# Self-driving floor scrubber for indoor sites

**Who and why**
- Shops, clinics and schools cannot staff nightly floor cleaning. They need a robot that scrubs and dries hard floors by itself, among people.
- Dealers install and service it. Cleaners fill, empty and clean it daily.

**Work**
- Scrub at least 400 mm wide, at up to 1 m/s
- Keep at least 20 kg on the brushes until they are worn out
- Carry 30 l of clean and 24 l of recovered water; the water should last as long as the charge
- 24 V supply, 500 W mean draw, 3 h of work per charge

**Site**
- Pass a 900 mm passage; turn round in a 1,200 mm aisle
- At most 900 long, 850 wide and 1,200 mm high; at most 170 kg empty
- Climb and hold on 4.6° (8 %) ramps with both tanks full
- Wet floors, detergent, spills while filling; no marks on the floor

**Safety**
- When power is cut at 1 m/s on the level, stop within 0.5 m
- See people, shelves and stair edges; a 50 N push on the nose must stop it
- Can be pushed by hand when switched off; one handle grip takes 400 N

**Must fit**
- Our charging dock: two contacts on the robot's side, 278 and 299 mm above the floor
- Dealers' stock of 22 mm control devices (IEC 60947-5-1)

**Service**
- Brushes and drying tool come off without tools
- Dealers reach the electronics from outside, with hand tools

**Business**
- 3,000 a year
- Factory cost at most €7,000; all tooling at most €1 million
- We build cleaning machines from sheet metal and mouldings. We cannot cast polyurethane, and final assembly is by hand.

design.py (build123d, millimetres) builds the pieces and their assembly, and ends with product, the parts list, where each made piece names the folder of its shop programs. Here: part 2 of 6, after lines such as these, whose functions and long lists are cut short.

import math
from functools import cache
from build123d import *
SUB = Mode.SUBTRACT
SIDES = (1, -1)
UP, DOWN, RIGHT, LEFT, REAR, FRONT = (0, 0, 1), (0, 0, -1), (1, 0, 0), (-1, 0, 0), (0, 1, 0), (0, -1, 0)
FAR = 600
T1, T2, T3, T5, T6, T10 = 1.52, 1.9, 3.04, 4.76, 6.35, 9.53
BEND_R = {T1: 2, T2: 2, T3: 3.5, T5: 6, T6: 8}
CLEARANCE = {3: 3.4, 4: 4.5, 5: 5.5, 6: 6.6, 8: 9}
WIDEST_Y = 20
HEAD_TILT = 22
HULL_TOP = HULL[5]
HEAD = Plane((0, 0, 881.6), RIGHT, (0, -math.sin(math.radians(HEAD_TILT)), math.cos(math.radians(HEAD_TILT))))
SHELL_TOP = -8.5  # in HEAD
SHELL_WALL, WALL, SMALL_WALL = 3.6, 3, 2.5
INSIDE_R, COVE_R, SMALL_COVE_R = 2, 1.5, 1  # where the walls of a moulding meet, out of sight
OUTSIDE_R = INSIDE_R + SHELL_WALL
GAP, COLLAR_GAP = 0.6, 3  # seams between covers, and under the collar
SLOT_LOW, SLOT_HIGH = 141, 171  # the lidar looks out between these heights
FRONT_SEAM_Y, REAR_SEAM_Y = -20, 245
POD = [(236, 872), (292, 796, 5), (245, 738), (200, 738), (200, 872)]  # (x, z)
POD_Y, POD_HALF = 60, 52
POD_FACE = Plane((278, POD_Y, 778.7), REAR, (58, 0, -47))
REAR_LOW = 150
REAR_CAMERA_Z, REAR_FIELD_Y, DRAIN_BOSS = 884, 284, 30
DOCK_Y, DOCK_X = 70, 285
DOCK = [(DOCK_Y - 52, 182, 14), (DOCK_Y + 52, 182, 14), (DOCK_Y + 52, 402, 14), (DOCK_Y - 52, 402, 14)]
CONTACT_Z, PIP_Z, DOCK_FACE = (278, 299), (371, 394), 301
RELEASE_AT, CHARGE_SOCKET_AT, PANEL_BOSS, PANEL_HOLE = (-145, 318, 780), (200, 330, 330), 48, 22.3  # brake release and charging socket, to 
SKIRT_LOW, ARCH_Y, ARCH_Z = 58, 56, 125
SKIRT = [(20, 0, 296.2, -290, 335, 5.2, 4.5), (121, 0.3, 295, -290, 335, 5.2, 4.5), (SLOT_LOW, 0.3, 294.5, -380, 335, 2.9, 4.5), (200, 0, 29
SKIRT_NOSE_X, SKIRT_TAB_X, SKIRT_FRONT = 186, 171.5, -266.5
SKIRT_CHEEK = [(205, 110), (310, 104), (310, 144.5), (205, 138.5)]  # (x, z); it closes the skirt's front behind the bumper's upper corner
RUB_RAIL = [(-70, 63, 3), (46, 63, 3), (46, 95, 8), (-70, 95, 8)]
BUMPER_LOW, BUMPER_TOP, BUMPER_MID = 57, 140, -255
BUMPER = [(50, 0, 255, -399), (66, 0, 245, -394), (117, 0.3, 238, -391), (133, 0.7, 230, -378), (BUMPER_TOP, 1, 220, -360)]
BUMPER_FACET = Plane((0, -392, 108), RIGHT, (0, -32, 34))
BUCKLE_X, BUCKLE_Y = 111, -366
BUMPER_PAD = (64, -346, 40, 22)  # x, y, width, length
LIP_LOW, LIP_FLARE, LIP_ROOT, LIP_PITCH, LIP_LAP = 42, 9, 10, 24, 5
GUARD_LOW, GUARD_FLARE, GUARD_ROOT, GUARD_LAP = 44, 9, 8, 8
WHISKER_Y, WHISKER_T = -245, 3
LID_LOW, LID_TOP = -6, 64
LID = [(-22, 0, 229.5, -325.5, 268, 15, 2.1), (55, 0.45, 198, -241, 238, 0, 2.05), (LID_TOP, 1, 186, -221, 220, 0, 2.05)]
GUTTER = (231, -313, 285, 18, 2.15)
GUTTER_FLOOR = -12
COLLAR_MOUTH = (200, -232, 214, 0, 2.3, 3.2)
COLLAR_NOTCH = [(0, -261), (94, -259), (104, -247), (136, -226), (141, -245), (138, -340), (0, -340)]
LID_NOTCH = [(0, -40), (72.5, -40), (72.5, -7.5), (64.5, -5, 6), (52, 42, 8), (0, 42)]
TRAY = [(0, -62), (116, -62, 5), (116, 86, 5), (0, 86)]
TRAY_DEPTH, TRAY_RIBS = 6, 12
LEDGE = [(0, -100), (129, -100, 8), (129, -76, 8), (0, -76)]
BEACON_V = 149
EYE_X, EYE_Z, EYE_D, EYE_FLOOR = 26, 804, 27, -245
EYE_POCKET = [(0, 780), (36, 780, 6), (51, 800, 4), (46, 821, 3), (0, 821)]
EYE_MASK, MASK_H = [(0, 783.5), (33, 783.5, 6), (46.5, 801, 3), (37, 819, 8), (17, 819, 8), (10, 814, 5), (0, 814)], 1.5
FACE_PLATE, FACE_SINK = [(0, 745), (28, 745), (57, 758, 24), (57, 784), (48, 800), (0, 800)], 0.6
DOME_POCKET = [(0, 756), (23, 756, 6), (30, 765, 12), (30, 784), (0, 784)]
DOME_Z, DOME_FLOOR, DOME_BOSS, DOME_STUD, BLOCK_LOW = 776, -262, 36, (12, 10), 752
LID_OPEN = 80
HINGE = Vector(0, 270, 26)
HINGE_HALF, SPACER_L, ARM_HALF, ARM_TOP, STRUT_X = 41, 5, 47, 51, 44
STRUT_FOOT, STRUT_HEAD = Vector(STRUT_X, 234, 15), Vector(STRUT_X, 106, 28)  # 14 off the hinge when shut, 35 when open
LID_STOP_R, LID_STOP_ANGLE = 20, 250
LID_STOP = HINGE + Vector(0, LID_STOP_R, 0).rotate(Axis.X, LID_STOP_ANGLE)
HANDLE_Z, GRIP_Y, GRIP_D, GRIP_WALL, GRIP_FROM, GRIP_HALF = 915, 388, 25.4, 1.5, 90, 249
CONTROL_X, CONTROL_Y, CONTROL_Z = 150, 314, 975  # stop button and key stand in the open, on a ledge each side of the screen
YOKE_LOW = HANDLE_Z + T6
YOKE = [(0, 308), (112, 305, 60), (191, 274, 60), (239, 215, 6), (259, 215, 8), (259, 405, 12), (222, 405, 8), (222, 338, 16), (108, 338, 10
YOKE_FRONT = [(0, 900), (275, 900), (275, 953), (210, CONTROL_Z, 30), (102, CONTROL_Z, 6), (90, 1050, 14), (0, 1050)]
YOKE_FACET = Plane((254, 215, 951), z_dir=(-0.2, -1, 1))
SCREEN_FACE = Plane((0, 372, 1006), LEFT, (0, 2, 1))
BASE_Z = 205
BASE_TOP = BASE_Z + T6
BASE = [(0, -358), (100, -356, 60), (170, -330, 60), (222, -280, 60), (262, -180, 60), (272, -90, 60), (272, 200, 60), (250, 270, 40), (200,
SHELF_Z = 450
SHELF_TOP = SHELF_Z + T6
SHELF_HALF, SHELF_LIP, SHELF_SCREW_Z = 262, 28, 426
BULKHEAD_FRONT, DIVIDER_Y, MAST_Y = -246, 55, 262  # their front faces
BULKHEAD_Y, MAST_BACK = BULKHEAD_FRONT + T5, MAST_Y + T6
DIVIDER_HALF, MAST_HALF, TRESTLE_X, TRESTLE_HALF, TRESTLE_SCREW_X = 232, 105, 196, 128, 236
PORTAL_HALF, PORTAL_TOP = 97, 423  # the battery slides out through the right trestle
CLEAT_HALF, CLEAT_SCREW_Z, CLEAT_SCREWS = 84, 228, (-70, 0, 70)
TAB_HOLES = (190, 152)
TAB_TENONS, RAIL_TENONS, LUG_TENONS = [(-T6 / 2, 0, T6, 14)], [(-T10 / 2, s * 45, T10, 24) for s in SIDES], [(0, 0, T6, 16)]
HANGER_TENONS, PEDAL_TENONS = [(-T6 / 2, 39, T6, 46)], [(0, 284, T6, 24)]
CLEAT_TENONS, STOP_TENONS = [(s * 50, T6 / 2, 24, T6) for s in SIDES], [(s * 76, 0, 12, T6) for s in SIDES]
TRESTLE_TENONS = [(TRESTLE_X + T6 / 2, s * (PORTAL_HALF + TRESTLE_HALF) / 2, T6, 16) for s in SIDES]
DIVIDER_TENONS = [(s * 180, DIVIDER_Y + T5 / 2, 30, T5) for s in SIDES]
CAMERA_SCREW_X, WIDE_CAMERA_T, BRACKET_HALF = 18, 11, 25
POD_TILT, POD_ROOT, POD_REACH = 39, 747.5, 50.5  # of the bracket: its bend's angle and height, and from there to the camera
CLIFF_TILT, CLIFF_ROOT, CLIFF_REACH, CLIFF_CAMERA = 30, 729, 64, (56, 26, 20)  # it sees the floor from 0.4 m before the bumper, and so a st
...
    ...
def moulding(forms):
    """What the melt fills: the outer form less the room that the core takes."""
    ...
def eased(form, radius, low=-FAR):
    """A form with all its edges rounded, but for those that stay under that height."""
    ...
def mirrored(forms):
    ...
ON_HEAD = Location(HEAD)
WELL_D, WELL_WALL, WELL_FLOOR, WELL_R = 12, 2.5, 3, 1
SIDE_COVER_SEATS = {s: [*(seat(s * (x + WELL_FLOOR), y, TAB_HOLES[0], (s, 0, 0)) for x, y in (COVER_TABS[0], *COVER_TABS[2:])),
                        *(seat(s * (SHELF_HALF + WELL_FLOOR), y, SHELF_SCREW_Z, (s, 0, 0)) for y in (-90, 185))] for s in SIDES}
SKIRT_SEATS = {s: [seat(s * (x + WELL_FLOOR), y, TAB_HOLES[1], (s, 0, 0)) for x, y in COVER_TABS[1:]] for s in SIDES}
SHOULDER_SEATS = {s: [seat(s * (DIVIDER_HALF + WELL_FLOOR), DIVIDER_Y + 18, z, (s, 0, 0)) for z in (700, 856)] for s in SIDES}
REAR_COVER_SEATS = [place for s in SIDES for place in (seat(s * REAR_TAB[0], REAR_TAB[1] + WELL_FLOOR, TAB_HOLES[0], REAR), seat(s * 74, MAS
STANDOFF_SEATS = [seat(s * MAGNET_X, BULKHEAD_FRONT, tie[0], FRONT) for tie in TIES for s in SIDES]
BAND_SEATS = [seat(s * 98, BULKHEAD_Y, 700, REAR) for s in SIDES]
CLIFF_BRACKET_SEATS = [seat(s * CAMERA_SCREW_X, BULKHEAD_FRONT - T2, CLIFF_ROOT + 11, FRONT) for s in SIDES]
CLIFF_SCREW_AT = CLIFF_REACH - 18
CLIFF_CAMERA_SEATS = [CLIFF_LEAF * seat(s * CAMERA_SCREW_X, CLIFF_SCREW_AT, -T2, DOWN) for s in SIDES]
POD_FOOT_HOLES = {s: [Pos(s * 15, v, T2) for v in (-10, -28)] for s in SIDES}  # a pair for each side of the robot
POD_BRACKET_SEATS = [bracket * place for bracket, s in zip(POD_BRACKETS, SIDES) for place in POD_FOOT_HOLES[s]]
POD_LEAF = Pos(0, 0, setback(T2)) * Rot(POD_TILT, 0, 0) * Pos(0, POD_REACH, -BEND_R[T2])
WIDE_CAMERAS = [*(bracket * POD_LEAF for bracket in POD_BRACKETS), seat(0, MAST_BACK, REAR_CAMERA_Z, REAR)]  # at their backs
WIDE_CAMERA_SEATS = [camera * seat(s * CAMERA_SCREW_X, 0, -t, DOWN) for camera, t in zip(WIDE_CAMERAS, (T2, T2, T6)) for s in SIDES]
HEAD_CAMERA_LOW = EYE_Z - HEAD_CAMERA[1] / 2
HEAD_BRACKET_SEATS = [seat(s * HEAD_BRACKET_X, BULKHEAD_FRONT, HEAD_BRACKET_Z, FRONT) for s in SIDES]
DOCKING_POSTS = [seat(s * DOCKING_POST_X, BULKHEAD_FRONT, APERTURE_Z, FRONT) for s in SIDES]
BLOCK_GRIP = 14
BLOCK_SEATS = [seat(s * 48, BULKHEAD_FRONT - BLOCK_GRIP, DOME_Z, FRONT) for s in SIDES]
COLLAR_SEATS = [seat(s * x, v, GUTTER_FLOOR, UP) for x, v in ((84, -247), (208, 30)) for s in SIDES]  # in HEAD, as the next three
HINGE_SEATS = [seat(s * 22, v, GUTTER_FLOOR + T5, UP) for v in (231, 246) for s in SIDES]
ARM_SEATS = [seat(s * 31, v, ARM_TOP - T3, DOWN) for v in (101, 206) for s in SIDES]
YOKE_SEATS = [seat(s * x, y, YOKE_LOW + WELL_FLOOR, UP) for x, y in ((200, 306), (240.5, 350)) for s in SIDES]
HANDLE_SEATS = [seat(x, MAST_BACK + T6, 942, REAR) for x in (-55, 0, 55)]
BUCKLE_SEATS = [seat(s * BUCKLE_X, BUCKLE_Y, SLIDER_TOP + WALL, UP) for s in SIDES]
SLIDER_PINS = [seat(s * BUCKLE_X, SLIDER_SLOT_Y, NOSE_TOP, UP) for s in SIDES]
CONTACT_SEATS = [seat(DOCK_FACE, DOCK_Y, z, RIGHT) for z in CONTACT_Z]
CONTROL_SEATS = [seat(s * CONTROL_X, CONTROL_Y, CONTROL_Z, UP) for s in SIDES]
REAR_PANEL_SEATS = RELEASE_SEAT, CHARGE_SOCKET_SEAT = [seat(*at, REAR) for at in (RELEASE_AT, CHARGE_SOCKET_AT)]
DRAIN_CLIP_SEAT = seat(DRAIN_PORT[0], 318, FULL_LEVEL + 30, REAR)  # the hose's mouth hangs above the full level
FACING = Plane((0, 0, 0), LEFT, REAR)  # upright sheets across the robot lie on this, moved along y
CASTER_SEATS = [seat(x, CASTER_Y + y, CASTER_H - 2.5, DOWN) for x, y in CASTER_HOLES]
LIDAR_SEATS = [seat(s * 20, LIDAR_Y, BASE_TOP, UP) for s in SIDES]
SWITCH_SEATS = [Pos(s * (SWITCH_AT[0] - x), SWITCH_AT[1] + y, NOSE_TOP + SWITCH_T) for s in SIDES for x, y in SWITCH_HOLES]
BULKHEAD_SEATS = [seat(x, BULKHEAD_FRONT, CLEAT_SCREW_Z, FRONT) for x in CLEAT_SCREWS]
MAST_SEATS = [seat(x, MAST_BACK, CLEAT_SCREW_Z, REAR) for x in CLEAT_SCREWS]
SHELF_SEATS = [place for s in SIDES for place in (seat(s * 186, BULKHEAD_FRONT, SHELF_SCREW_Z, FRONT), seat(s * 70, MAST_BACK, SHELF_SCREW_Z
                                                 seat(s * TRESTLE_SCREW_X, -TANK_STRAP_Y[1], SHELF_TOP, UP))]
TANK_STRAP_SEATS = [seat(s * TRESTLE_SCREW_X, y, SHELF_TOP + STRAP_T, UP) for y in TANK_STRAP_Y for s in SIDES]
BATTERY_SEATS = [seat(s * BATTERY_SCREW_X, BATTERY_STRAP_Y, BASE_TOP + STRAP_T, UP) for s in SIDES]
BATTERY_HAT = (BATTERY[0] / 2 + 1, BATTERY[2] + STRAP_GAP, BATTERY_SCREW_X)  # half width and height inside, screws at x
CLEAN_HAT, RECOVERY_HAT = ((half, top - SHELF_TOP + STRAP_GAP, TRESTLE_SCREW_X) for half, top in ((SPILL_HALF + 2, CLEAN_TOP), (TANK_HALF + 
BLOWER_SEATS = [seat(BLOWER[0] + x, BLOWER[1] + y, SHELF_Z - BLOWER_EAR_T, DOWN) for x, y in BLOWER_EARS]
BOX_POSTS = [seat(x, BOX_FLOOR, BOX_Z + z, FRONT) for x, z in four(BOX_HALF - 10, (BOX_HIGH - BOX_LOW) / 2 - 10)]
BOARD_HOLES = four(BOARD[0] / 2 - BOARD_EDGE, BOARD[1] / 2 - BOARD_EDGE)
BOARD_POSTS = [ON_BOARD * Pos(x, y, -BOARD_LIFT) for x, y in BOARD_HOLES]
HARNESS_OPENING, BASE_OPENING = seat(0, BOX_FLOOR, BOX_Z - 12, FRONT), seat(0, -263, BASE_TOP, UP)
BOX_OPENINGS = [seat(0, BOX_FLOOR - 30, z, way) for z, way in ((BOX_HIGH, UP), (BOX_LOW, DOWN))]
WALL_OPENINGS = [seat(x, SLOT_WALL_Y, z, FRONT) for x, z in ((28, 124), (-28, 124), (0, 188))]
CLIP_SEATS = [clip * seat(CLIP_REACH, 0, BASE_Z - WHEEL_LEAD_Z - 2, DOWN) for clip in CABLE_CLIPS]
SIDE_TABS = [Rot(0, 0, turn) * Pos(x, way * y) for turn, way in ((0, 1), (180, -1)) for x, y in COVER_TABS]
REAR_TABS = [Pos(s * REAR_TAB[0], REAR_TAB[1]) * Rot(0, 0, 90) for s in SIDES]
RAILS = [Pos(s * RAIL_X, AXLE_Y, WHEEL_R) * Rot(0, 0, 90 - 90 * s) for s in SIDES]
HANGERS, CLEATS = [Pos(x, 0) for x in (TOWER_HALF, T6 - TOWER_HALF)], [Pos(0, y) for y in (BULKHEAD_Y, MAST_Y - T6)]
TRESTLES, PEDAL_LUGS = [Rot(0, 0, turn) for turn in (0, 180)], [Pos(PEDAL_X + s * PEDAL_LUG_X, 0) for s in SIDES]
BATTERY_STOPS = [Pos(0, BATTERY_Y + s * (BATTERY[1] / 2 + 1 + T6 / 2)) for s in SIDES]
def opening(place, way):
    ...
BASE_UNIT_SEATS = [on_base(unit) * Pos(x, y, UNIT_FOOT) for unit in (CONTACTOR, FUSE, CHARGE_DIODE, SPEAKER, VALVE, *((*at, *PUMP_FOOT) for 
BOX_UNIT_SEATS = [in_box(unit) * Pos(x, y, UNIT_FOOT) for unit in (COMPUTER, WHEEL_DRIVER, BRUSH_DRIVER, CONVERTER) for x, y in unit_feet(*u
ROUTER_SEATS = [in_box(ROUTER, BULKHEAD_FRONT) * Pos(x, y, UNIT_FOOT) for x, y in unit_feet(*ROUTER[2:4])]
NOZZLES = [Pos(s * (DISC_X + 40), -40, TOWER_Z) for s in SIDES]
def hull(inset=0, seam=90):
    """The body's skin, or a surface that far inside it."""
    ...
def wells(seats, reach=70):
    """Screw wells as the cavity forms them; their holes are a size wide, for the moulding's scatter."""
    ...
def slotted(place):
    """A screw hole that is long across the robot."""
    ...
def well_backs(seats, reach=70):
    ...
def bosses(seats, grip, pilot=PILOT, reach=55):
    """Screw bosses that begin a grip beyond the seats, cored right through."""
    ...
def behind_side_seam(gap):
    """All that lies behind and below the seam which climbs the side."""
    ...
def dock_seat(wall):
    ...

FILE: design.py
@cache
def side_cover_forms(dock):
    seats = SIDE_COVER_SEATS[1]
    with BuildPart() as outer:
        add(hull())
        add(behind_side_seam(GAP / 2), mode=Mode.INTERSECT)
        add([beyond((0, 0, SLOT_HIGH), DOWN), beyond((0, REAR_SEAM_Y - GAP / 2, 0), REAR), beyond((0, 0, 0), LEFT)], mode=SUB)
        add(wells(seats), mode=SUB)
        if dock:
            add([dock_seat(0), *holes(CONTACT_SEATS, CLEARANCE[6], 25)], mode=SUB)
    with BuildPart() as room:
        add(hull(SHELL_WALL))
        add(well_backs(seats), mode=SUB)
        if dock:
            add(dock_seat(SHELL_WALL), mode=SUB)
    return outer.part, room.part


def make_dock_side_cover():
    return moulding(side_cover_forms(True))


def make_side_cover():
    return moulding(mirrored(side_cover_forms(False)))


def pod(wall):
    with BuildPart() as wedge:
        add(prism("y", POD, -FAR, FAR, wall))
        add(drafted("x", oblong(POD_Y, 800, 2 * POD_HALF, 200), (230, wall - 8), (300, wall + 4)), mode=Mode.INTERSECT)
    return wedge.part


@cache
def shoulder_forms():
    seats = SHOULDER_SEATS[1]
    with BuildPart() as outer:
        add([hull(), pod(0)])
        add([half_space(HEAD.offset(SHELL_TOP)), behind_side_seam(-GAP / 2), beyond((0, 0, 0), LEFT)], mode=SUB)
        add([beyond((0, FRONT_SEAM_Y + GAP / 2, 0), FRONT), beyond((0, REAR_SEAM_Y - GAP / 2, 0), REAR)], mode=SUB)
        add(wells(seats), mode=SUB)
        add(prism("x", oblong(POD_Y, POD_FACE.origin.Z + 2, 62, 13, 3), 262, 300), mode=SUB)  # the side camera looks down through this
    with BuildPart() as room:
        add([hull(SHELL_WALL), eased(pod(WALL), COVE_R)])
        add(well_backs(seats), mode=SUB)
    return outer.part, room.part


def make_right_shoulder():
    return moulding(shoulder_forms())


def make_left_shoulder():
    return moulding(mirrored(shoulder_forms()))


def camera_field(wall):
    field = drafted("y", oblong(0, REAR_CAMERA_Z, 96, 32, 10), (REAR_FIELD_Y - wall, -wall), (REAR_FIELD_Y + 40, -6 - wall))
    return field.fillet(INSIDE_R + wall, field.edges().group_by(Axis.Y)[0])


def stubs(seats, d, face, end, radius, draft):
    """Round bodies, d across at a face with a rounded rim, widening toward end by the draft."""
    grown = d / 2 + abs(end - face) * math.tan(math.radians(draft))
    return [place * Rot(0, 0, 90) * spun([(0, face), (d / 2, face, radius), (grown, end), (0, end)]) for place in seats]


def rear_bosses(wall):
    """The level seats of drain clip, brake release and charging socket."""
    return [boss for seats, d in (([DRAIN_CLIP_SEAT], DRAIN_BOSS), (REAR_PANEL_SEATS, PANEL_BOSS)) for boss in stubs(seats, d - 2 * wall, -wall, -45, OUTSIDE_R - wall, 5)]


@cache
def rear_cover_forms():
    """Bosses, camera field and screw wells are blended into the wall on both sides"""
    above = half_space(HEAD.offset(SHELL_TOP))
    with BuildPart() as outer:
        add(hull(0, -90))
        add(rear_bosses(0))
        fillet(outer.edges(Select.NEW), INSIDE_R)
        add(camera_field(0), mode=SUB)
        fillet(outer.edges(Select.NEW), OUTSIDE_R)
        add(stubs(REAR_COVER_SEATS, WELL_D, 0, 70, WELL_R, 1.5), mode=SUB)
        fillet(outer.edges(Select.NEW), WELL_R + WELL_WALL)
        add([beyond((0, 0, REAR_LOW), DOWN), beyond((0, REAR_SEAM_Y - 5, 0), FRONT)], mode=SUB)
        add(holes(REAR_COVER_SEATS, CLEARANCE[6], WELL_FLOOR + 1) + holes([DRAIN_CLIP_SEAT], CLEARANCE[5]) + holes(REAR_PANEL_SEATS, PANEL_HOLE), mode=SUB)
        openings = [oblong(0, REAR_CAMERA_Z, 56, 15, 3), oblong(0, 936, 166, 48, 4), both([(0, 105), (112, 105), (30, 295, 26), (0, 295)]), oblong(DRAIN_PORT[0], 466, 40, 112, 18),
                    *(oblong(PEDAL_X + s * PEDAL_LUG_X, PEDAL_Z + 2, 10, 30, 3) for s in SIDES), *(oblong(BLOWER[0] + EXHAUST[0], SHELF_Z + EXHAUST[2] + 12 * k, 40, 8, 3) for k in (-1, 0, 1))]
        add([prism("y", corners, 255, FAR) for corners in openings], mode=SUB)  # camera, handle, hoses, pedal lugs, blower exhaust
    with BuildPart() as room:
        add(hull(SHELL_WALL, -90))
        add(rear_bosses(SHELL_WALL))
        fillet(room.edges(Select.NEW), OUTSIDE_R)
        add([camera_field(SHELL_WALL), *stubs(REAR_COVER_SEATS, WELL_D + 2 * WELL_WALL, -WELL_FLOOR, 70, WELL_R + WELL_WALL, 1.5)], mode=SUB)
        fillet(room.edges(Select.NEW), INSIDE_R)
        add([above, beyond((0, REAR_SEAM_Y + GAP / 2, 0), FRONT)])
    return outer.part, room.part


def make_rear_cover():
    return moulding(rear_cover_forms())


@cache
def skirt_skin(inset):
    return Solid.make_loft([ring(oval(half, front, rear, WIDEST_Y, n, m, inset), z - drop * inset) for z, drop, half, front, rear, n, m in SKIRT], ruled=True)


def rub_rail(wall):
    return drafted("x", RUB_RAIL, (285, wall - 3), (302 - wall, wall))


@cache
def skirt_forms():
    low, top, back = SLOT_LOW + 1.5, SLOT_HIGH - 0.2, REAR_SEAM_Y + 0.4
    side = [(-FAR, low), (SKIRT_FRONT, low), (SKIRT_FRONT, GUARD_LOW), (ARCH_Y - 5, GUARD_LOW), (ARCH_Y + 30, ARCH_Z, 25), (back, ARCH_Z), (back, top), (-319.5, top), (-319.5, 184), (-FAR, 184)]
    with BuildPart() as outer:
        add([skirt_skin(0), rub_rail(0)])
        add(drafted("x", side, (160, -0.1), (310, 1.4)), mode=Mode.INTERSECT)
        add([beyond((0, 0, SKIRT_LOW), DOWN), *wells(SKIRT_SEATS[1])], mode=SUB)
    with BuildPart() as room:
        add([skirt_skin(SHELL_WALL), rub_rail(SHELL_WALL)])
        add(well_backs(SKIRT_SEATS[1]), mode=SUB)
        add(drafted("x", oblong(SKIRT_FRONT + SHELL_WALL - FAR / 2, 0, FAR, FAR), (200, -0.25), (320, -1.4)) & prism("y", SKIRT_CHEEK, -FAR, FAR), mode=SUB)
        add(prism("y", [(-9, 0), (SKIRT_NOSE_X, 0), (SKIRT_NOSE_X, SLOT_HIGH - 1), (SKIRT_TAB_X, SLOT_HIGH), (SKIRT_TAB_X, FAR), (-9, FAR)], -FAR, FAR))
    return outer.part, room.part


def make_right_skirt():
    return moulding(skirt_forms())


def make_left_skirt():
    return moulding(mirrored(skirt_forms()))


def bumper_ring(half, front, inset, z):
    return ring(oval(half, front, 2 * BUMPER_MID - front, BUMPER_MID, 4, inset=inset), z)


def bumper_skin(wall):
    floor = SLIDER_TOP + WALL
    with BuildPart() as skin:
        add(Solid.make_loft([bumper_ring(half, front, wall * (1.2 - drop), z - drop * wall) for z, drop, half, front in BUMPER], ruled=True))
        x, y, width, length = BUMPER_PAD
        add([drafted("z", oblong(s * x, y, width, length, 8), (BUMPER_TOP - 1 - wall, wall / 2), (BUMPER_TOP + 5 - wall, 6 + wall / 2)) for s in SIDES])
        add(drafted(BUMPER_FACET, oblong(0, 25, 280, 90), (-wall, -wall / 3), (14, -30 - wall)), mode=SUB)
        add([drafted("z", oblong(s * BUCKLE_X, BUCKLE_Y - 12, 56, 74, 4), (floor - wall, -wall), (BUMPER_TOP + 6, -6 - wall)) for s in SIDES], mode=SUB)  # room for the buckles to turn
    return skin.part


@cache
def bumper_forms():
    edge = SLOT_WALL_Y - BUMPER_TRAVEL - 1
    with BuildPart() as outer:
        add(bumper_skin(0))
        add(prism("z", both([(0, edge), (201, edge, 4), (201, BUMPER_BACK), (300, BUMPER_BACK), (300, 0), (0, 0)]), 0, FAR), mode=SUB)
        add(holes(BUCKLE_SEATS, CLEARANCE[6], 5), mode=SUB)
    with BuildPart() as room:
        add([eased(bumper_skin(WALL), SMALL_COVE_R, BUMPER_LOW), beyond((0, 0, BUMPER_LOW), DOWN)])
    return outer.part, room.part


def make_bumper():
    return moulding(bumper_forms())


def make_bumper_lip():
    half, front = 250, -396
    with BuildPart() as lip:
        add(Solid.make_loft([bumper_ring(half, front, inset, z) for inset, z in ((-LIP_FLARE, LIP_LOW), (-LIP_FLARE, LIP_LOW + 3), (-2, LIP_LOW + 10), (-0.5, BUMPER_LOW))], ruled=True))
        add(bumper_skin(WALL + 0.1) & prism("z", oblong(0, 0, FAR, 2 * FAR), BUMPER_LOW - 1, BUMPER_LOW + LIP_LAP))  # glued inside the bumper
        add(Solid.make_loft([bumper_ring(half, front, LIP_ROOT, z) for z in (0, 100)], ruled=True), mode=SUB)
        add(beyond((0, BUMPER_BACK, 0), REAR), mode=SUB)
        path = bumper_ring(half, front, -4.5, 0)
        for k in range(-9, 10):
            at = 0.5 + k * LIP_PITCH / path.length
            add(prism(Plane(path.position_at(at), path.tangent_at(at), UP), oblong(0, 0, 17, 3.6, 1), 0, 100), mode=SUB)
    return lip.part


def guard_ring(inset, z):
    _, _, half, front, rear, n, m = SKIRT[0]
    return ring(oval(half, front, rear, WIDEST_Y, n, m, inset), z)


@cache
def make_right_guard():
    with BuildPart() as guard:
        add(Solid.make_loft([guard_ring(inset, z) for inset, z in ((-GUARD_FLARE, GUARD_LOW), (-GUARD_FLARE, GUARD_LOW + 3), (-1, SKIRT_LOW))], ruled=True))
        add(Solid.make_loft([guard_ring(SHELL_WALL + 0.6, z) for z in (SKIRT_LOW - 1, SKIRT_LOW + GUARD_LAP)], ruled=True))  # glued inside the skirt
        add(Solid.make_loft([guard_ring(GUARD_ROOT, z) for z in (0, 100)], ruled=True), mode=SUB)
        add(prism("z", [(262, SKIRT_FRONT + 1.5), (FAR, SKIRT_FRONT + 1.5), (FAR, ARCH_Y), (262, ARCH_Y)], 0, 100), mode=Mode.INTERSECT)
        add(prism("z", oblong(249, WHISKER_Y, 40, 14, 3), GUARD_LOW, SKIRT_LOW))  # carries the whiskers
        add(prism("z", oblong(247, WHISKER_Y, 24, WHISKER_T), 0, 100), mode=SUB)
        path = guard_ring(-4.8, 0)
        for k in range(17):
            at = 0.632 + k * 17 / path.length
            add(prism(Plane(path.position_at(at), path.tangent_at(at), UP), oblong(0, 0, 11, 4.4, 1), 0, 100), mode=SUB)
    return guard.part


def make_left_guard():
    with BuildPart() as guard:
        add(make_right_guard().mirror(Plane.YZ))
    return guard.part


@cache
def make_whiskers():
    """Two rubber strands that sweep beside the wheel; drawn flat, x outward and y up."""
    corners = [(235, SKIRT_LOW), (259, SKIRT_LOW), (259, GUARD_LOW), (272, GUARD_LOW), (294, 28, 40), (322, 23), (322, 20), (292, 24.5, 40), (268, 37, 10), (242, 37, 3), (242, 29, 3),
               (258, 23, 25), (268, 11), (265.5, 9), (255, 20, 25), (235, 26, 3)]
    with BuildPart() as whiskers:
        with BuildSketch(Plane.XY.offset(-WHISKER_T / 2)):
            add(profile(corners))
        extrude(amount=WHISKER_T)
    return whiskers.part


@cache
def dock_plate_forms():
    side = [(DOCK_X - 5, 170), (299, 170), (299, 230), (DOCK_FACE, 262), (DOCK_FACE, 315), (295, 350), (295, 410), (DOCK_X - 5, 410)]
    with BuildPart() as outer:
        add(drafted("x", DOCK, (DOCK_X - 1, 0), (DOCK_FACE + 1, 1)))
        add(prism("y", side, -FAR, FAR), mode=Mode.INTERSECT)
        add([peg(seat(294, DOCK_Y, z, RIGHT), 6, 4, 0, 8) for z in PIP_Z])  # guide pips
        add([peg(place, CLEARANCE[6] - 0.2, -18, 1, 0.7) for place in CONTACT_SEATS], mode=SUB)
    with BuildPart() as room:
        add(drafted("x", DOCK, (DOCK_X - 1, SMALL_WALL), (DOCK_FACE + 1, SMALL_WALL + 1)))
        add(prism("y", [(x - SMALL_WALL, z, SMALL_WALL) for x, z in side], -FAR, FAR), mode=Mode.INTERSECT)
        fillet([edge for edge in room.edges() if edge.bounding_box().min.X > DOCK_X], SMALL_COVE_R)
        add([peg(place, 11, DOCK_X - DOCK_FACE - 1, 0, 1) for place in CONTACT_SEATS], mode=SUB)
        add(beyond((DOCK_X, 0, 0), LEFT))
    return outer.part, room.part


def make_dock_plate():
    return moulding(dock_plate_forms())


# ---------------------------------------------------------------- Head

def collar_ring(inset, w):
    _, _, half, front, rear, n, m = HULL_TOP
    slant = math.radians(HEAD_TILT)
    return ring([Vector(p.X, (p.Y + SHELL_TOP * math.sin(slant)) / math.cos(slant)) for p in oval(half, front, rear, WIDEST_Y, n, m, inset)], w)


def oval_body(sizes, *levels):
    return Solid.make_loft([ring(oval(*sizes, inset=inset), w) for w, inset in levels], ruled=True)


def gutter(wall):
    form = oval_body(GUTTER, (GUTTER_FLOOR - wall, 1 - 0.9 * wall), (2, -0.5 - wall))
    return form.fillet(COVE_R + wall, form.edges().group_by(Axis.Z)[0])


@cache
def collar_forms():
    low = SHELL_TOP + COLLAR_GAP
    with BuildPart() as outer:
        add(Solid.make_loft([collar_ring(inset, w) for inset, w in ((-2, -22), (0, -2.5), (3, 0))], ruled=True))
        add(gutter(0), mode=SUB)
        add([oval_body(COLLAR_MOUTH, (-25, 0.5), (0, 0)), drafted("z", both(COLLAR_NOTCH), (-30, 0), (10, -0.6))], mode=SUB)
        add(holes(COLLAR_SEATS[:2], CLEARANCE[6]) + holes(HINGE_SEATS, CLEARANCE[8]) + [slotted(place) for place in COLLAR_SEATS[2:]], mode=SUB)
    with BuildPart() as room:
        add([Solid.make_loft([collar_ring(inset, w) for inset, w in ((2, low - 1), (3.5, -WALL))], ruled=True), beyond((0, 0, low), DOWN)])
        add(gutter(WALL), mode=SUB)
        fillet(room.edges().group_by(Axis.Z)[-1], COVE_R)
    return outer.part, room.part


def make_collar():
    return moulding(collar_forms())


@cache
def lid_skin(inset):
    return Solid.make_loft([ring(oval(*sizes, inset=inset * (1.3 - drop)), w - drop * inset) for w, drop, *sizes in LID], ruled=True)


def tray(wall):
    return drafted("z", both(TRAY), (LID_TOP - TRAY_DEPTH - wall, -wall), (LID_TOP + 1, -1.5 - wall))


def ledge(wall):
    return drafted("z", both(LEDGE), (LID_TOP - 4, wall - 1), (LID_TOP + 4 - wall, wall + 1), (LID_TOP + 7 - wall, wall + 4))


@cache
def lid_forms():
    floor, first, last = LID_TOP - TRAY_DEPTH, TRAY[0][1], TRAY[-1][1]
    with BuildPart() as outer:
        add([lid_skin(0), ledge(0)])
        add(tray(0), mode=SUB)
        add([drafted("z", oblong(0, first + (k + 1) * (last - first) / (TRAY_RIBS + 1), 222, 4), (floor, 0), (floor + 1.2, 0.8)) for k in range(TRAY_RIBS)])
        add(holes([seat(0, BEACON_V, LID_TOP, UP)], PANEL_HOLE), mode=SUB)
    with BuildPart() as room:
        add([lid_skin(WALL), ledge(WALL)])
        add([tray(WALL), *bosses(ARM_SEATS, T3)], mode=SUB)
        add([beyond((0, 0, LID_LOW), DOWN), prism("y", both(LID_NOTCH), -FAR, -215)])
        add([prism("y", [(s * 24.5, -10), (s * 61.5, -10), (s * 58, ARM_TOP, 3), (s * 28, ARM_TOP, 3)], 215, FAR) for s in SIDES])  # slots for the hinge
        add([drafted("z", oblong(s * 23, 255, 13, 61, 5), (LID_LOW - 1, -4), (LID_TOP + 1, 0)) for s in SIDES])  # a driver reaches the hinge's screws through these
    return outer.part, room.part


def make_lid():
    return moulding(lid_forms())


def eye_pockets(wall):
    """The dome's boss is left standing between them."""
    boss = peg(seat(0, DOME_FLOOR, DOME_Z, FRONT), DOME_BOSS - 2 * wall, -wall, -25, 1)
    return [drafted("y", both(EYE_POCKET), (EYE_FLOOR + wall, -wall), (-290, -0.8 - wall)) - boss, drafted("y", both(DOME_POCKET), (DOME_FLOOR + wall, -wall), (-295, -0.6 - wall))]

@cache
def camera_block_forms():
    opening = ON_HEAD * prism("y", both(LID_NOTCH), -FAR, -200, 1.5)
    with BuildPart() as outer:
        add(ON_HEAD * lid_skin(1.5))
        add(opening, mode=Mode.INTERSECT)
        add([beyond((0, 0, BLOCK_LOW), DOWN), *eye_pockets(0)], mode=SUB)
        add(prism("y", both(FACE_PLATE), -FAR, -200) - ON_HEAD * lid_skin(1.5 + FACE_SINK), mode=SUB)
        add(prism("y", both(EYE_MASK), EYE_FLOOR + 1, EYE_FLOOR - MASK_H))
        add([peg(seat(s * EYE_X, EYE_FLOOR, EYE_Z, FRONT), EYE_D, -SMALL_WALL - 0.5, MASK_H + 0.5, 1) for s in SIDES] + holes([seat(0, DOME_FLOOR, DOME_Z, FRONT)], DOME_STUD[0] + 0.4, 4), mode=SUB)
        add([peg(place, 10, 0, 25, 2) for place in BLOCK_SEATS] + [peg(place, CLEARANCE[4] - 0.2, -BLOCK_GRIP - 1, 1, 0.7) for place in BLOCK_SEATS], mode=SUB)
    with BuildPart() as room:
        add(ON_HEAD * lid_skin(1.5 + SMALL_WALL))
        add(eye_pockets(SMALL_WALL), mode=SUB)
        add([peg(place, 9, -BLOCK_GRIP, 0, 1) for place in BLOCK_SEATS] + [peg(place, 14, -SMALL_WALL, 25, 2) for place in BLOCK_SEATS], mode=SUB)
        add(beyond((0, EYE_FLOOR + SMALL_WALL, 0), REAR))
        add(opening, mode=Mode.INTERSECT)
    return outer.part, room.part


def make_camera_block():
    return moulding(camera_block_forms())


def yoke_skin(wall):
    with BuildPart() as skin:
        add(drafted("z", both(YOKE), (YOKE_LOW - 1, wall), (1060, wall + 3)))
        add(prism("y", both(YOKE_FRONT), 0, FAR, wall), mode=Mode.INTERSECT)
        add([half_space(SCREEN_FACE.offset(-wall)), half_space(Plane((0, 304, 1005), z_dir=(0, -6, 5)).offset(-wall))], mode=SUB)
        corner = half_space(YOKE_FACET.offset(-wall)) & beyond((CONTROL_X, 0, 0), RIGHT)
        add([corner, corner.mirror(Plane.YZ)], mode=SUB)
    return skin.part


@cache
def console_forms():
    """The handle's cover, which rises in the middle to carry the screen."""
    with BuildPart() as outer:
        add(yoke_skin(0))
        add([drafted("z", oblong(0, SCREEN_FACE.origin.Y, 140, 28, 3), (960, 0.6), (1060, -0.6)), *wells(YOKE_SEATS), *map(slotted, YOKE_SEATS)], mode=SUB)  # the screen's body goes through
        add(holes(CONTROL_SEATS, PANEL_HOLE, WALL + 1), mode=SUB)  # to IEC 60947-5-1
    with BuildPart() as room:
        add(eased(yoke_skin(WALL), COVE_R, YOKE_LOW))
        add(well_backs(YOKE_SEATS), mode=SUB)
        top = YOKE_LOW + GRIP_D + GAP
        add(prism("x", [(GRIP_Y - 14.5, YOKE_LOW - 1), (GRIP_Y + 14.5, YOKE_LOW - 1), (GRIP_Y + 13.5, top, 12), (GRIP_Y - 13.5, top, 12)], -240, 240))
        add(beyond((0, 0, YOKE_LOW), DOWN))
        add([prism("y", [(s * 16, YOKE_LOW - 1), (s * 50, YOKE_LOW - 1), (s * 49, YOKE_LOW + 18, 4), (s * 17, YOKE_LOW + 18, 4)], 295, 320) for s in SIDES])  # the cables leave here
    return outer.part, room.part


def make_console():
    return moulding(console_forms())


# ---------------------------------------------------------------- Frame

def make_base_plate():
    with BuildPart() as plate:
        add(prism("z", both(BASE), BASE_Z, BASE_TOP))
        add([rod(100, 0, FAR, s * DISC_X, DECK_Y) for s in SIDES] + [peg(Pos(0, DECK_Y) * place, 28, 0, FAR) for place in NOZZLES], mode=SUB)  # brush motors and their hoses
        windows = [oblong(0, DECK_Y + 2, 52, 56, 20), oblong(0, SQUEEGEE_ACTUATOR_Y - 22, 52, 88, 20)]  # actuators
        windows += [oblong(0, DECK_PIVOT_Y - LINK / 2, 124, 64, 8)]  # the deck's upper link
        add([prism("z", corners, 0, FAR) for corners in windows] + [rod(36, 0, FAR, *SPEAKER[:2]), opening(BASE_OPENING, BASE_WAY)], mode=SUB)
        add([rod(PILLAR_SPIGOT[0] + 0.3, 0, FAR, s * PILLAR_X, y) for y in (DECK_Y, SQUEEGEE_ACTUATOR_Y) for s in SIDES], mode=SUB)
        add([rod(POST_D + 0.3, 0, FAR, 0, REAR_CASTER_Y), *(rod(SPILL_HOSE[1] + 1, 0, FAR, *at) for at in (OVERFLOW_OUTLET, *SPILL_OUTLETS))], mode=SUB)
        for plan, places in ((TAB_TENONS, SIDE_TABS + REAR_TABS), (RAIL_TENONS, RAILS), (HANGER_TENONS, HANGERS), (WALL_TENONS, []), (CLEAT_TENONS, CLEATS), (TRESTLE_TENONS, TRESTLES),
                             (PEDAL_TENONS, PEDAL_LUGS), (STOP_TENONS, BATTERY_STOPS)):
            add(mortises(plan, *places), mode=SUB)
        add(holes(LIDAR_SEATS, CLEARANCE[4]) + holes(BATTERY_SEATS, 6) + holes(BASE_UNIT_SEATS + CLIP_SEATS, 4), mode=SUB)
    return plate.part


@cache
def make_cover_tab():
    """Its outer face lies on x = 0."""
    with BuildPart() as tab:
        add(prism("x", [(-15, BASE_Z), (-15, 142.5, 6), (15, 142.5, 6), (15, BASE_Z)], -T6, 0))
        add(tenons(TAB_TENONS, BASE_Z, 1))
        add(holes([seat(0, 0, z, RIGHT) for z in TAB_HOLES], 5), mode=SUB)
    return tab.part


@cache
def make_wheel_rail():
    """Its double-D hole keeps the axle from turning."""
    with BuildPart() as rail:
        add(prism("x", both([(0, -26), (30, -26, 20), (80, BASE_Z - WHEEL_R), (0, BASE_Z - WHEEL_R)]), -T10, 0))
        add(tenons(RAIL_TENONS, BASE_Z - WHEEL_R, 1))
        with BuildSketch(Plane.YZ):
            Circle((AXLE_THREAD + 0.3) / 2)
            Rectangle(FAR, AXLE_FLATS + 0.3, mode=Mode.INTERSECT)
        extrude(amount=-T10, mode=SUB)
    return rail.part


@cache
def make_link_hanger():
    """The links of deck and squeegee turn on its outer face, at x = 0."""
    front, rear = DECK_PIVOT_Y - 14, SQUEEGEE_PIVOT_Y + 14
    with BuildPart() as hanger:
        add(prism("x", [(front, BASE_Z), (front, LINK_LOW - SQUEEGEE_DROP - 13, 24), (rear, LINK_LOW - SQUEEGEE_DROP - 13, 10), (rear, BASE_Z)], -T6, 0))
        add(tenons(HANGER_TENONS, BASE_Z, 1))
        add(holes([seat(0, y, z - drop, RIGHT) for y, drop in ((DECK_PIVOT_Y, 0), (SQUEEGEE_PIVOT_Y, SQUEEGEE_DROP)) for z in LINK_HEIGHTS], 6), mode=SUB)
    return hanger.part


def make_nose_plate():
    with BuildPart() as plate:
        add(prism("z", both([(0, -372), (92, -372, 6), (98, -348, 6), (140, -348, 12), (170, SLOT_WALL_Y + T6), (0, SLOT_WALL_Y + T6)]), CASTER_H, NOSE_TOP))
        add([prism("z", oblong(s * TANG_X, TANG_ROOT + 27, 15, 60, 3), 0, FAR) for s in SIDES], mode=SUB)  # for the springs
        add(holes(CASTER_SEATS, 8) + holes(SLIDER_PINS, 6) + holes(SWITCH_SEATS, 3) + mortises(NOSE_TENONS), mode=SUB)
    return plate.part


def make_bumper_slider():
    """The ends of its slots stop it both ways; its tangs carry the springs, and two nubs on its bar press the switches' levers."""
    front, tail, tip, side = BUCKLE_Y - 8, SLOT_WALL_Y - BUMPER_TRAVEL - 1.3, TANG_ROOT + TANG_L, TANG_W / 2
    near, far = SLIDER_BAR
    half = [(0, near), (NUB_X - 6, near), (NUB_X - 3, NUB_Y, 2), (NUB_X + 3, NUB_Y, 2), (NUB_X + 6, near), (SLIDER_BAY, near, 3), (SLIDER_BAY, front, 6),
            (BUCKLE_X + 12, front, 6), (BUCKLE_X + 12, tail, 4), (BUCKLE_X - 11, tail, 4), (BUCKLE_X - 11, TANG_ROOT, 2), (TANG_X + side, TANG_ROOT), (TANG_X + side, tip, 1),
            (TANG_X - side, tip, 1), (TANG_X - side, TANG_ROOT), (TANG_X - 8, TANG_ROOT, 1), (TANG_X - 8, far, 4), (0, far)]
    with BuildPart() as slider:
        add(prism("z", both(half), NOSE_TOP, SLIDER_TOP))
        add([place * prism("z", oblong(0, -BUMPER_TRAVEL / 2, PIN_D + 0.8, PIN_D + BUMPER_TRAVEL, 4), -1, 10) for place in SLIDER_PINS] + holes(BUCKLE_SEATS, 6), mode=SUB)
    return slider.part


def make_slot_wall():
    """Carries the nose plate and closes the lidar's slot at the back."""
    with BuildPart() as wall:
        add(prism("y", both([(0, NOSE_TOP), (170, NOSE_TOP), (194, 135, 10), (194, BASE_Z), (0, BASE_Z)]), SLOT_WALL_Y, SLOT_WALL_Y + T6))
        add(tenons(WALL_TENONS, BASE_Z, 1) + tenons(NOSE_TENONS, NOSE_TOP, -1))
        add([opening(place, WALL_WAY) for place in WALL_OPENINGS], mode=SUB)  # leads of bumper switches and lidar
    return wall.part


@cache
def make_cleat():
    with BuildPart() as cleat:
        add(prism("y", both([(0, BASE_TOP), (CLEAT_HALF, BASE_TOP), (CLEAT_HALF, CLEAT_SCREW_Z + 13, 6), (0, CLEAT_SCREW_Z + 13)]), 0, T6))
        add(tenons(CLEAT_TENONS, BASE_TOP, -1))
        add(holes([seat(x, 0, CLEAT_SCREW_Z, FRONT) for x in CLEAT_SCREWS], 6), mode=SUB)
    return cleat.part


@cache
def make_battery_stop():
    with BuildPart() as stop:
        add(prism("y", both([(0, BASE_TOP), (CLEAT_HALF, BASE_TOP), (CLEAT_HALF, BASE_TOP + 20, 6), (0, BASE_TOP + 20)]), -T6 / 2, T6 / 2))
        add(tenons(STOP_TENONS, BASE_TOP, -1))
    return stop.part


@cache
def make_trestle():
    plane, top = Plane((TRESTLE_X, 0, 0), REAR, RIGHT), SHELF_Z - setback(T6)
    with BuildPart() as trestle:
        add(prism(plane, both([(0, PORTAL_TOP), (PORTAL_HALF, PORTAL_TOP, 12), (PORTAL_HALF, BASE_TOP), (TRESTLE_HALF, BASE_TOP), (TRESTLE_HALF, top), (0, top)]), 0, T6))
        add(flange(plane, (TRESTLE_HALF, top), (-TRESTLE_HALF, top), T6, 36))
        add(tenons(TRESTLE_TENONS, BASE_TOP, -1))
        add(holes([seat(TRESTLE_SCREW_X, s * y, SHELF_Z, UP) for y in TANK_STRAP_Y for s in SIDES], 6), mode=SUB)
    return trestle.part


def pillar(length):
    r, spigot, deep = PILLAR_D / 2, PILLAR_SPIGOT[0] / 2, PILLAR_SPIGOT[1]
    with BuildPart() as post:
        add(spun([(0, -deep), (spigot - 0.5, -deep), (spigot, 0.5 - deep), (spigot, 0), (r, 0), (r, length - 0.5), (r - 0.5, length), (0, length)]))
        add(Pos(0, 0, length) * blind_thread(6, PILLAR_TAP), mode=SUB)
    return post.part


@cache
def make_pillar():
    return pillar(PILLAR_L)


@cache
def make_short_pillar():
    return pillar(SHORT_PILLAR_L)


def make_caster_post():
    """The spring lies round it, and presses on its collar."""
    r, bore, collar, under = POST_D / 2, POST_BORE / 2, POST_COLLAR[0] / 2, BASE_Z - POST_COLLAR[1]
    with BuildPart() as post:
        add(spun([(bore, POST_LOW + 0.5), (bore + 0.5, POST_LOW), (r - 1, POST_LOW), (r, POST_LOW + 1), (r, under), (collar, under), (collar, BASE_Z), (r, BASE_Z), (r, POST_TOP - 0.5),
                  (r - 0.5, POST_TOP), (bore + 0.5, POST_TOP), (bore, POST_TOP - 0.5)]))
    return post.part


def make_caster_plunger():
    """The washer under it ends the spring's travel; a washer on its top keeps it in."""
    r = (PLUNGER_D - PLUNGER_PLAY) / 2
    with BuildPart() as plunger:
        add(spun([(0, PLUNGER_LOW), (r - 0.5, PLUNGER_LOW), (r, PLUNGER_LOW + 0.5), (r, PLUNGER_TOP - 0.5), (r - 0.5, PLUNGER_TOP), (0, PLUNGER_TOP)]))
        add([seat(0, 0, PLUNGER_LOW, DOWN) * blind_thread(10, PLUNGER_TAP), Pos(0, 0, PLUNGER_TOP) * blind_thread(8, PLUNGER_TAP)], mode=SUB)
    return plunger.part


@cache
def make_pedal_lug():
    """The unfolded pedal lies on its tail, the folded one leans on its back."""
    top = PEDAL_Z + PEDAL_RISE
    with BuildPart() as lug:
        add(prism("x", [(262, BASE_TOP), (392, BASE_TOP, 6), (404, top - 8, 3), (404, top, 2), (280, top, 10)], -T6 / 2, T6 / 2))
        add(tenons(PEDAL_TENONS, BASE_TOP, -1))
        add(holes([seat(T6 / 2, PEDAL_Y, PEDAL_Z, RIGHT)], 6), mode=SUB)
    return lug.part


def make_pedal():
    fold = math.radians(PEDAL_FOLD)
    start, axis = (PEDAL_RISE - (PEDAL_RISE + T3) * math.cos(fold)) / math.sin(fold), PEDAL_RISE - BEND_R[T3]
    with BuildPart() as pedal:
        add(channel(Plane.XY.offset(PEDAL_RISE), PEDAL_HALF, start, PEDAL_L, T3, [(-10, 0, 9), (PEDAL_L, 0), (PEDAL_L, 10, 4), (20, axis + 10, 20), (-10, axis + 10, 9)], -90))
        add(holes([seat(PEDAL_HALF, 0, 0, RIGHT)], PIN_D + 0.2, 2 * PEDAL_HALF + 1), mode=SUB)
        add([prism("z", oblong(0, y, 44, 6, 2.5), 0, 30) for y in (48, 61, 74)], mode=SUB)  # tread
    return pedal.part


def make_canister_cradle():
    u, v = (size / 2 + 0.5 - BEND_R[T2] for size in CANISTER[:2])
    with BuildPart() as cradle:
        add(prism("z", oblong(0, 0, 2 * u, 2 * v), 0, T2))
        for s in SIDES:
            add(flange(Plane.XY, (s * u, s * (6 - v)), (s * u, s * (v - 6)), T2, 30))
            add(flange(Plane.XY, (s * (u - 6), s * v), (s * (6 - u), s * v), T2, 30))
    return cradle.part


def make_shelf():
    plane, back = Plane.XY.offset(SHELF_Z), setback(T6)
    side, front, rear = SHELF_HALF - back, BULKHEAD_Y + back, MAST_Y - back
    with BuildPart() as shelf:
        add(prism(plane, both([(0, front), (219, front, 12), (234, -180, 20), (side, -124), (side, 208), (225, rear, 10), (0, rear)]), 0, T6))
        add(flange(plane, (90, rear), (-90, rear), T6, SHELF_LIP, -90))
        for s in SIDES:
            for edge in ([(s * 170, front), (s * 200, front)], [(s * side, -120), (s * side, -76)], [(s * side, 104), (s * side, 204)]):
                add(flange(plane, *edge[::s], T6, SHELF_LIP, -90))
        add([rod(SHELF_PORT_D, 0, FAR, *at) for at in (*CLEAN_PORTS, RECOVERY_OUTLET, TRANSFER_PORT)] + [rod(SPILL_HOSE[0] + 3, SHELF_Z, FAR, *at) for at in SPILL_DRAINS], mode=SUB)
        add(Pos(*CLEAN_OVERFLOW) * prism("z", oblong(-BARB_REACH / 2, 0, BARB_REACH + 8, SPILL_HOSE[1], 4), 0, FAR), mode=SUB)  # the overflow's barb passes here
        add([rod(84, 0, FAR, *DRAIN_PORT), rod(64, 0, FAR, *BLOWER), *mortises(DIVIDER_TENONS)], mode=SUB)
        add(holes([place for s in SIDES for place in SIDE_COVER_SEATS[s][3:]] + BLOWER_SEATS, 5, 11), mode=SUB)
        add(holes([place for k, place in enumerate(SHELF_SEATS) if k % 3 < 2], 6, 13) + holes(SHELF_SEATS[2::3] + TANK_STRAP_SEATS, CLEARANCE[6], 10), mode=SUB)
    return shelf.part


def below_collar(y, t):
    """The height of a bend, with its axis at y, that lays a tab against the collar's underside."""
    slant = math.radians(HEAD_TILT)
    return HEAD.origin.Z + (GUTTER_FLOOR - WALL - setback(t) + y * math.sin(slant)) / math.cos(slant)


def make_divider():
    """Stands between the tanks and carries collar and shoulders."""
    plane, edge, top = FACING.offset(DIVIDER_Y), DIVIDER_HALF - setback(T5), below_collar(DIVIDER_Y - BEND_R[T5], T5)
    with BuildPart() as divider:
        add(prism(plane, both([(0, SHELF_TOP), (edge, SHELF_TOP), (edge, top), (195, top), (195, top - 10), (165, 790, 20), (0, 790)]), 0, T5))
        for s in SIDES:
            add(flange(plane, *[(s * edge, 680), (s * edge, top - 6)][::s], T5, 19))
            add(flange(plane, *[(s * edge, top), (s * 195, top)][::s], T5, 24, -90 - HEAD_TILT))
        add(tenons(DIVIDER_TENONS, SHELF_TOP, -1))
        add(holes(SHOULDER_SEATS[1] + SHOULDER_SEATS[-1] + [ON_HEAD * place for place in COLLAR_SEATS[2:]], 5, 9) + holes(POD_BRACKET_SEATS, 4, 8), mode=SUB)
    return divider.part


def make_bulkhead():
    plane, top = FACING.offset(BULKHEAD_FRONT), below_collar(BULKHEAD_Y + BEND_R[T5], T5)
    half = [(0, BASE_TOP), (200, BASE_TOP), (200, 450, 30), (168, 600, 60), (108, 690, 20), (108, 712, 8), (94, 735, 20), (94, top), (72, top), (72, 748, 3), (59, 748, 3), (59, 783, 5),
            (45, 783, 3), (33, 768, 5), (33, 748, 5), (0, 748)]
    with BuildPart() as bulkhead:
        add(prism(plane, both(half), 0, T5))
        for s in SIDES:
            add(flange(plane, *[(s * 94, top), (s * 72, top)][::s], T5, 24, 90 - HEAD_TILT))
        add(opening(HARNESS_OPENING, HARNESS_WAY), mode=SUB)
        add(holes(BULKHEAD_SEATS + SHELF_SEATS[::3] + BAND_SEATS, CLEARANCE[6]) + holes(HEAD_BRACKET_SEATS, CLEARANCE[3]), mode=SUB)
        add(holes(STANDOFF_SEATS, 5) + holes([ON_HEAD * place for place in COLLAR_SEATS[:2]], 5, 9), mode=SUB)
        add(holes(BOX_POSTS + BOX_UNIT_SEATS + ROUTER_SEATS + BLOCK_SEATS + CLIFF_BRACKET_SEATS + DOCKING_POSTS, 4, 19) + holes(BOARD_POSTS, 3), mode=SUB)
    return bulkhead.part


def make_mast():
    plane, top = FACING.offset(MAST_Y), below_collar(MAST_Y - BEND_R[T6], T6)
    edge, shoulder = MAST_HALF - setback(T6), 826
    with BuildPart() as mast:
        add(channel(plane, MAST_HALF, BASE_TOP, shoulder, T6, [(BASE_TOP, 0), (shoulder, 0), (shoulder, 21, 8), (BASE_TOP, 30)]))
        add(prism(plane, both([(0, shoulder), (edge, shoulder), (edge, 895, 8), (78, 925, 20), (78, top, 4), (0, top)]), 0, T6))
        add(flange(plane, (45, top), (-45, top), T6, 44, -90 - HEAD_TILT))
        add([prism(plane, oblong(0, INLET_Z - 12, 56, 84, 20), -1, T6 + 1), *holes(WIDE_CAMERAS[2:], 10), *holes(WIDE_CAMERA_SEATS[4:], CLEARANCE[3])], mode=SUB)
        add(holes(MAST_SEATS + SHELF_SEATS[1::3], CLEARANCE[6]) + holes(REAR_COVER_SEATS[1::2], 5), mode=SUB)
        add(holes(HANDLE_SEATS, 6, 13) + holes([ON_HEAD * place for place in HINGE_SEATS], 6, 15), mode=SUB)
    return mast.part


def make_handle_plate():
    plane, root = Plane.XY.offset(HANDLE_Z), MAST_BACK + setback(T6)
    with BuildPart() as plate:
        add(prism(plane, both([(0, root), (76, root), (76, 306, 3), *YOKE[1:]]), 0, T6))
        add(flange(plane, (-76, root), (76, root), T6, 25))
        add(holes(HANDLE_SEATS, CLEARANCE[6], 8) + holes(YOKE_SEATS, 5), mode=SUB)
    return plate.part


@cache
def make_grip():
    """One for each hand; a driver reaches the handle's screws between them."""
    with BuildPart() as grip:
        with BuildSketch(Plane.YZ):
            Circle(GRIP_D / 2)
            Circle(GRIP_D / 2 - GRIP_WALL, mode=SUB)
        extrude(amount=GRIP_HALF - GRIP_FROM)
    return grip.part


@cache
def make_pod_bracket():
    """It lies on the divider's flange, with its bend along y = 0."""
    with BuildPart() as bracket:
        add(prism("z", [(-BRACKET_HALF, 0), (-BRACKET_HALF, -36, 3), (BRACKET_HALF, -36, 3), (BRACKET_HALF, 0)], 0, T2))
        add(flange(Plane.XY, (BRACKET_HALF, 0), (-BRACKET_HALF, 0), T2, POD_REACH + 10, POD_TILT))
        add(holes(POD_FOOT_HOLES[1] + POD_FOOT_HOLES[-1], CLEARANCE[4], 3) + holes([POD_LEAF], 10, 3), mode=SUB)
        add(holes([POD_LEAF * Pos(s * CAMERA_SCREW_X, 0) for s in SIDES], CLEARANCE[3], 3), mode=SUB)
    return bracket.part


def make_front_camera_bracket():
    plane, top = Plane((0, BULKHEAD_FRONT, 0), RIGHT, FRONT), CLIFF_ROOT + 18
    with BuildPart() as bracket:
        add(prism(plane, [(-BRACKET_HALF, CLIFF_ROOT), (BRACKET_HALF, CLIFF_ROOT), (BRACKET_HALF, top, 3), (-BRACKET_HALF, top, 3)], 0, T2))
        add(flange(plane, (-BRACKET_HALF, CLIFF_ROOT), (BRACKET_HALF, CLIFF_ROOT), T2, CLIFF_SCREW_AT + 6, 90 - CLIFF_TILT))
        add(holes(CLIFF_BRACKET_SEATS, CLEARANCE[4], 3) + holes(CLIFF_CAMERA_SEATS, CLEARANCE[3], 3), mode=SUB)
    return bracket.part


@cache
def make_head_camera_bracket():
    """One behind each of the bulkhead's ears."""
    plane, half, low, top = FACING.offset(BULKHEAD_Y), 6, HEAD_BRACKET_Z - 7, HEAD_CAMERA_LOW - setback(T3)
    with BuildPart() as bracket:
        add(prism(plane, [(-half, top), (-half, low, 3), (half, low, 3), (half, top)], 0, T3))
        add(flange(plane, (half, top), (-half, top), T3, 12))
        add(holes([seat(0, BULKHEAD_Y, HEAD_BRACKET_Z, FRONT)], 3, 4) + holes([seat(0, HEAD_SCREW_Y, HEAD_CAMERA_LOW, UP)], CLEARANCE[3], 4), mode=SUB)
    return bracket.part


def hat_strap(half, height, screw_x):
    t, r, foot = STRAP_T, STRAP_R, screw_x + STRAP_END
    with BuildPart() as strap:
        add(prism("y", both([(0, height), (half, height, r), (half, 0, r + t), (foot, 0), (foot, t), (half + t, t, r), (half + t, height + t, r + t), (0, height + t)]), -STRAP_W / 2, STRAP_W / 2))
        add(holes([seat(s * screw_x, 0, t, UP) for s in SIDES], CLEARANCE[6]), mode=SUB)
    return strap.part


def make_battery_strap():
    return hat_strap(*BATTERY_HAT)


def make_clean_tank_strap():
    return hat_strap(*CLEAN_HAT)


def make_recovery_tank_strap():
    return hat_strap(*RECOVERY_HAT)


@cache
def make_strap_pad():
    with BuildPart() as pad:
        with BuildSketch():
            RectangleRounded(30, STRAP_W, 3)
        extrude(amount=PAD_T)
    return pad.part


def shell_tie(tie, play):
    """Joins front shell and panel, and clings to two magnets; the heads of their screws locate it, with that much play in height, half of it each way."""
    _, _, shell_x, panel_x = tie
    with BuildPart() as bar:
        add(prism("z", oblong(0, 0, 2 * shell_x + 14, 26, 5), -T3, 0))
        add(holes([Pos(s * x, 0) for x in (shell_x, panel_x) for s in SIDES], CLEARANCE[4]), mode=SUB)
        add([prism("z", oblong(s * MAGNET_X, 0, PEG_HOLE, PEG_HOLE + play, PEG_HOLE / 2), -T3, 0) for s in SIDES], mode=SUB)
    return bar.part


def make_lower_tie():
    return shell_tie(TIES[0], 3)


def make_upper_tie():
    return shell_tie(TIES[1], 0)

def make_box_tray():
    plane, back = Plane((0, BULKHEAD_FRONT, BOX_Z), RIGHT, FRONT), setback(T2)
    u, v = BOX_HALF - back, (BOX_HIGH - BOX_LOW) / 2 - back
    wall = BOX_DEPTH + T2 - back
    with BuildPart() as tray:
        add(prism(plane, oblong(0, 0, 2 * u, 2 * v), 0, T2))
        for s in SIDES:
            add(flange(plane, (s * u, s * (2 - v)), (s * u, s * (v - 2)), T2, wall))
            add(flange(plane, (s * (u - 2), s * v), (s * (2 - u), s * v), T2, wall))
        add([opening(HARNESS_OPENING, HARNESS_WAY), *(opening(place, BOX_WAY) for place in BOX_OPENINGS)], mode=SUB)
        add(holes(BOX_POSTS + BOX_UNIT_SEATS, CLEARANCE[4]) + holes(BOARD_POSTS, CLEARANCE[3]), mode=SUB)
    return tray.part


def make_box_cover():
    face = BOX_FLOOR - BOX_DEPTH
    with BuildPart() as cover:
        add(prism("y", oblong(0, BOX_Z, 2 * BOX_HALF, BOX_HIGH - BOX_LOW, 5), face, face - T2))
        add([prism("y", oblong(x, BOX_Z + z + 12 * k, 70, 5, 2), face + 1, face - 3) for x, z in four(100, 48) for k in (-1, 0, 1)], mode=SUB)
        add(holes([place * Pos(0, 0, BOX_DEPTH + T2) for place in BOX_POSTS], CLEARANCE[4]), mode=SUB)
    return cover.part


def make_io_board():
    with BuildPart() as board:
        with BuildSketch():
            RectangleRounded(*BOARD, 3)
            with Locations(*BOARD_HOLES):
                Circle(1.6, mode=SUB)
        extrude(amount=BOARD_T)
    return board.part


# ---------------------------------------------------------------- Lid hinge, in HEAD

def make_hinge_bracket():
    root = GUTTER_FLOOR + setback(T5)
    top = HINGE.Z - root + 9.5
    with BuildPart() as bracket:
        add(channel(Plane.XY.offset(GUTTER_FLOOR), HINGE_HALF, 223, 264, T5, [(223, 0), (264, 0), (264, 2), (274, 5, 5), (280, 18, 10), (280, top, 9), (260, top, 9), (223, 24, 8)]))
        add(holes([seat(HINGE_HALF, at.Y, at.Z, RIGHT) for at in (HINGE, LID_STOP, STRUT_FOOT)], 6.1, 2 * HINGE_HALF + 1) + holes(HINGE_SEATS, CLEARANCE[6]), mode=SUB)
    return bracket.part


def make_lid_arm():
    """Its tails meet the stop screws when the lid is open."""
    half, root = ARM_HALF + T3, ARM_TOP - setback(T3)
    edge = LID_STOP_ANGLE + LID_OPEN + math.degrees(math.asin(PIN_D / 2 / LID_STOP_R))
    tip, heel = (HINGE + Vector(0, reach, 0).rotate(Axis.X, edge) for reach in (25, 11))
    cheek = [(92, 0), (238, 0, 20), (280, 9, 15), (295, 17, 4), (tip.Y, root - tip.Z, 2), (heel.Y, root - heel.Z), (273, 31, 8), (246, 21, 10), (224, 21, 10), (200, 14, 20), (124, 9, 4),
             (117, 24.5, 7), (95, 24.5, 7), (92, 9)]
    with BuildPart() as arm:
        add(channel(Plane.XY.offset(ARM_TOP - T3), half, 92, 224, T3, cheek, -90))
        add(holes([seat(half, HINGE.Y, HINGE.Z, RIGHT)], PIN_D + 0.2, 2 * half + 1) + holes([seat(half, STRUT_HEAD.Y, STRUT_HEAD.Z, RIGHT)], 6.1), mode=SUB)
        add(holes(ARM_SEATS, CLEARANCE[4]) + [rod(36, 0, 60, 0, BEACON_V)], mode=SUB)
    return arm.part


# ---------------------------------------------------------------- Hub drive, about the middle of the wheel with z outward but for the tyre

BEARING_END = BEARING_AT + BEARING_W
COVER_FACE, COVER_END, SPIGOT_Z = RIM_HALF + COVER_T, RIM_HALF + COVER_OUT, RIM_HALF - SPIGOT_L
WAVE_Z, GROOVE_END = BEARING_AT - WAVE_GAP, -BEARING_END - CLIP_GROOVE[1]
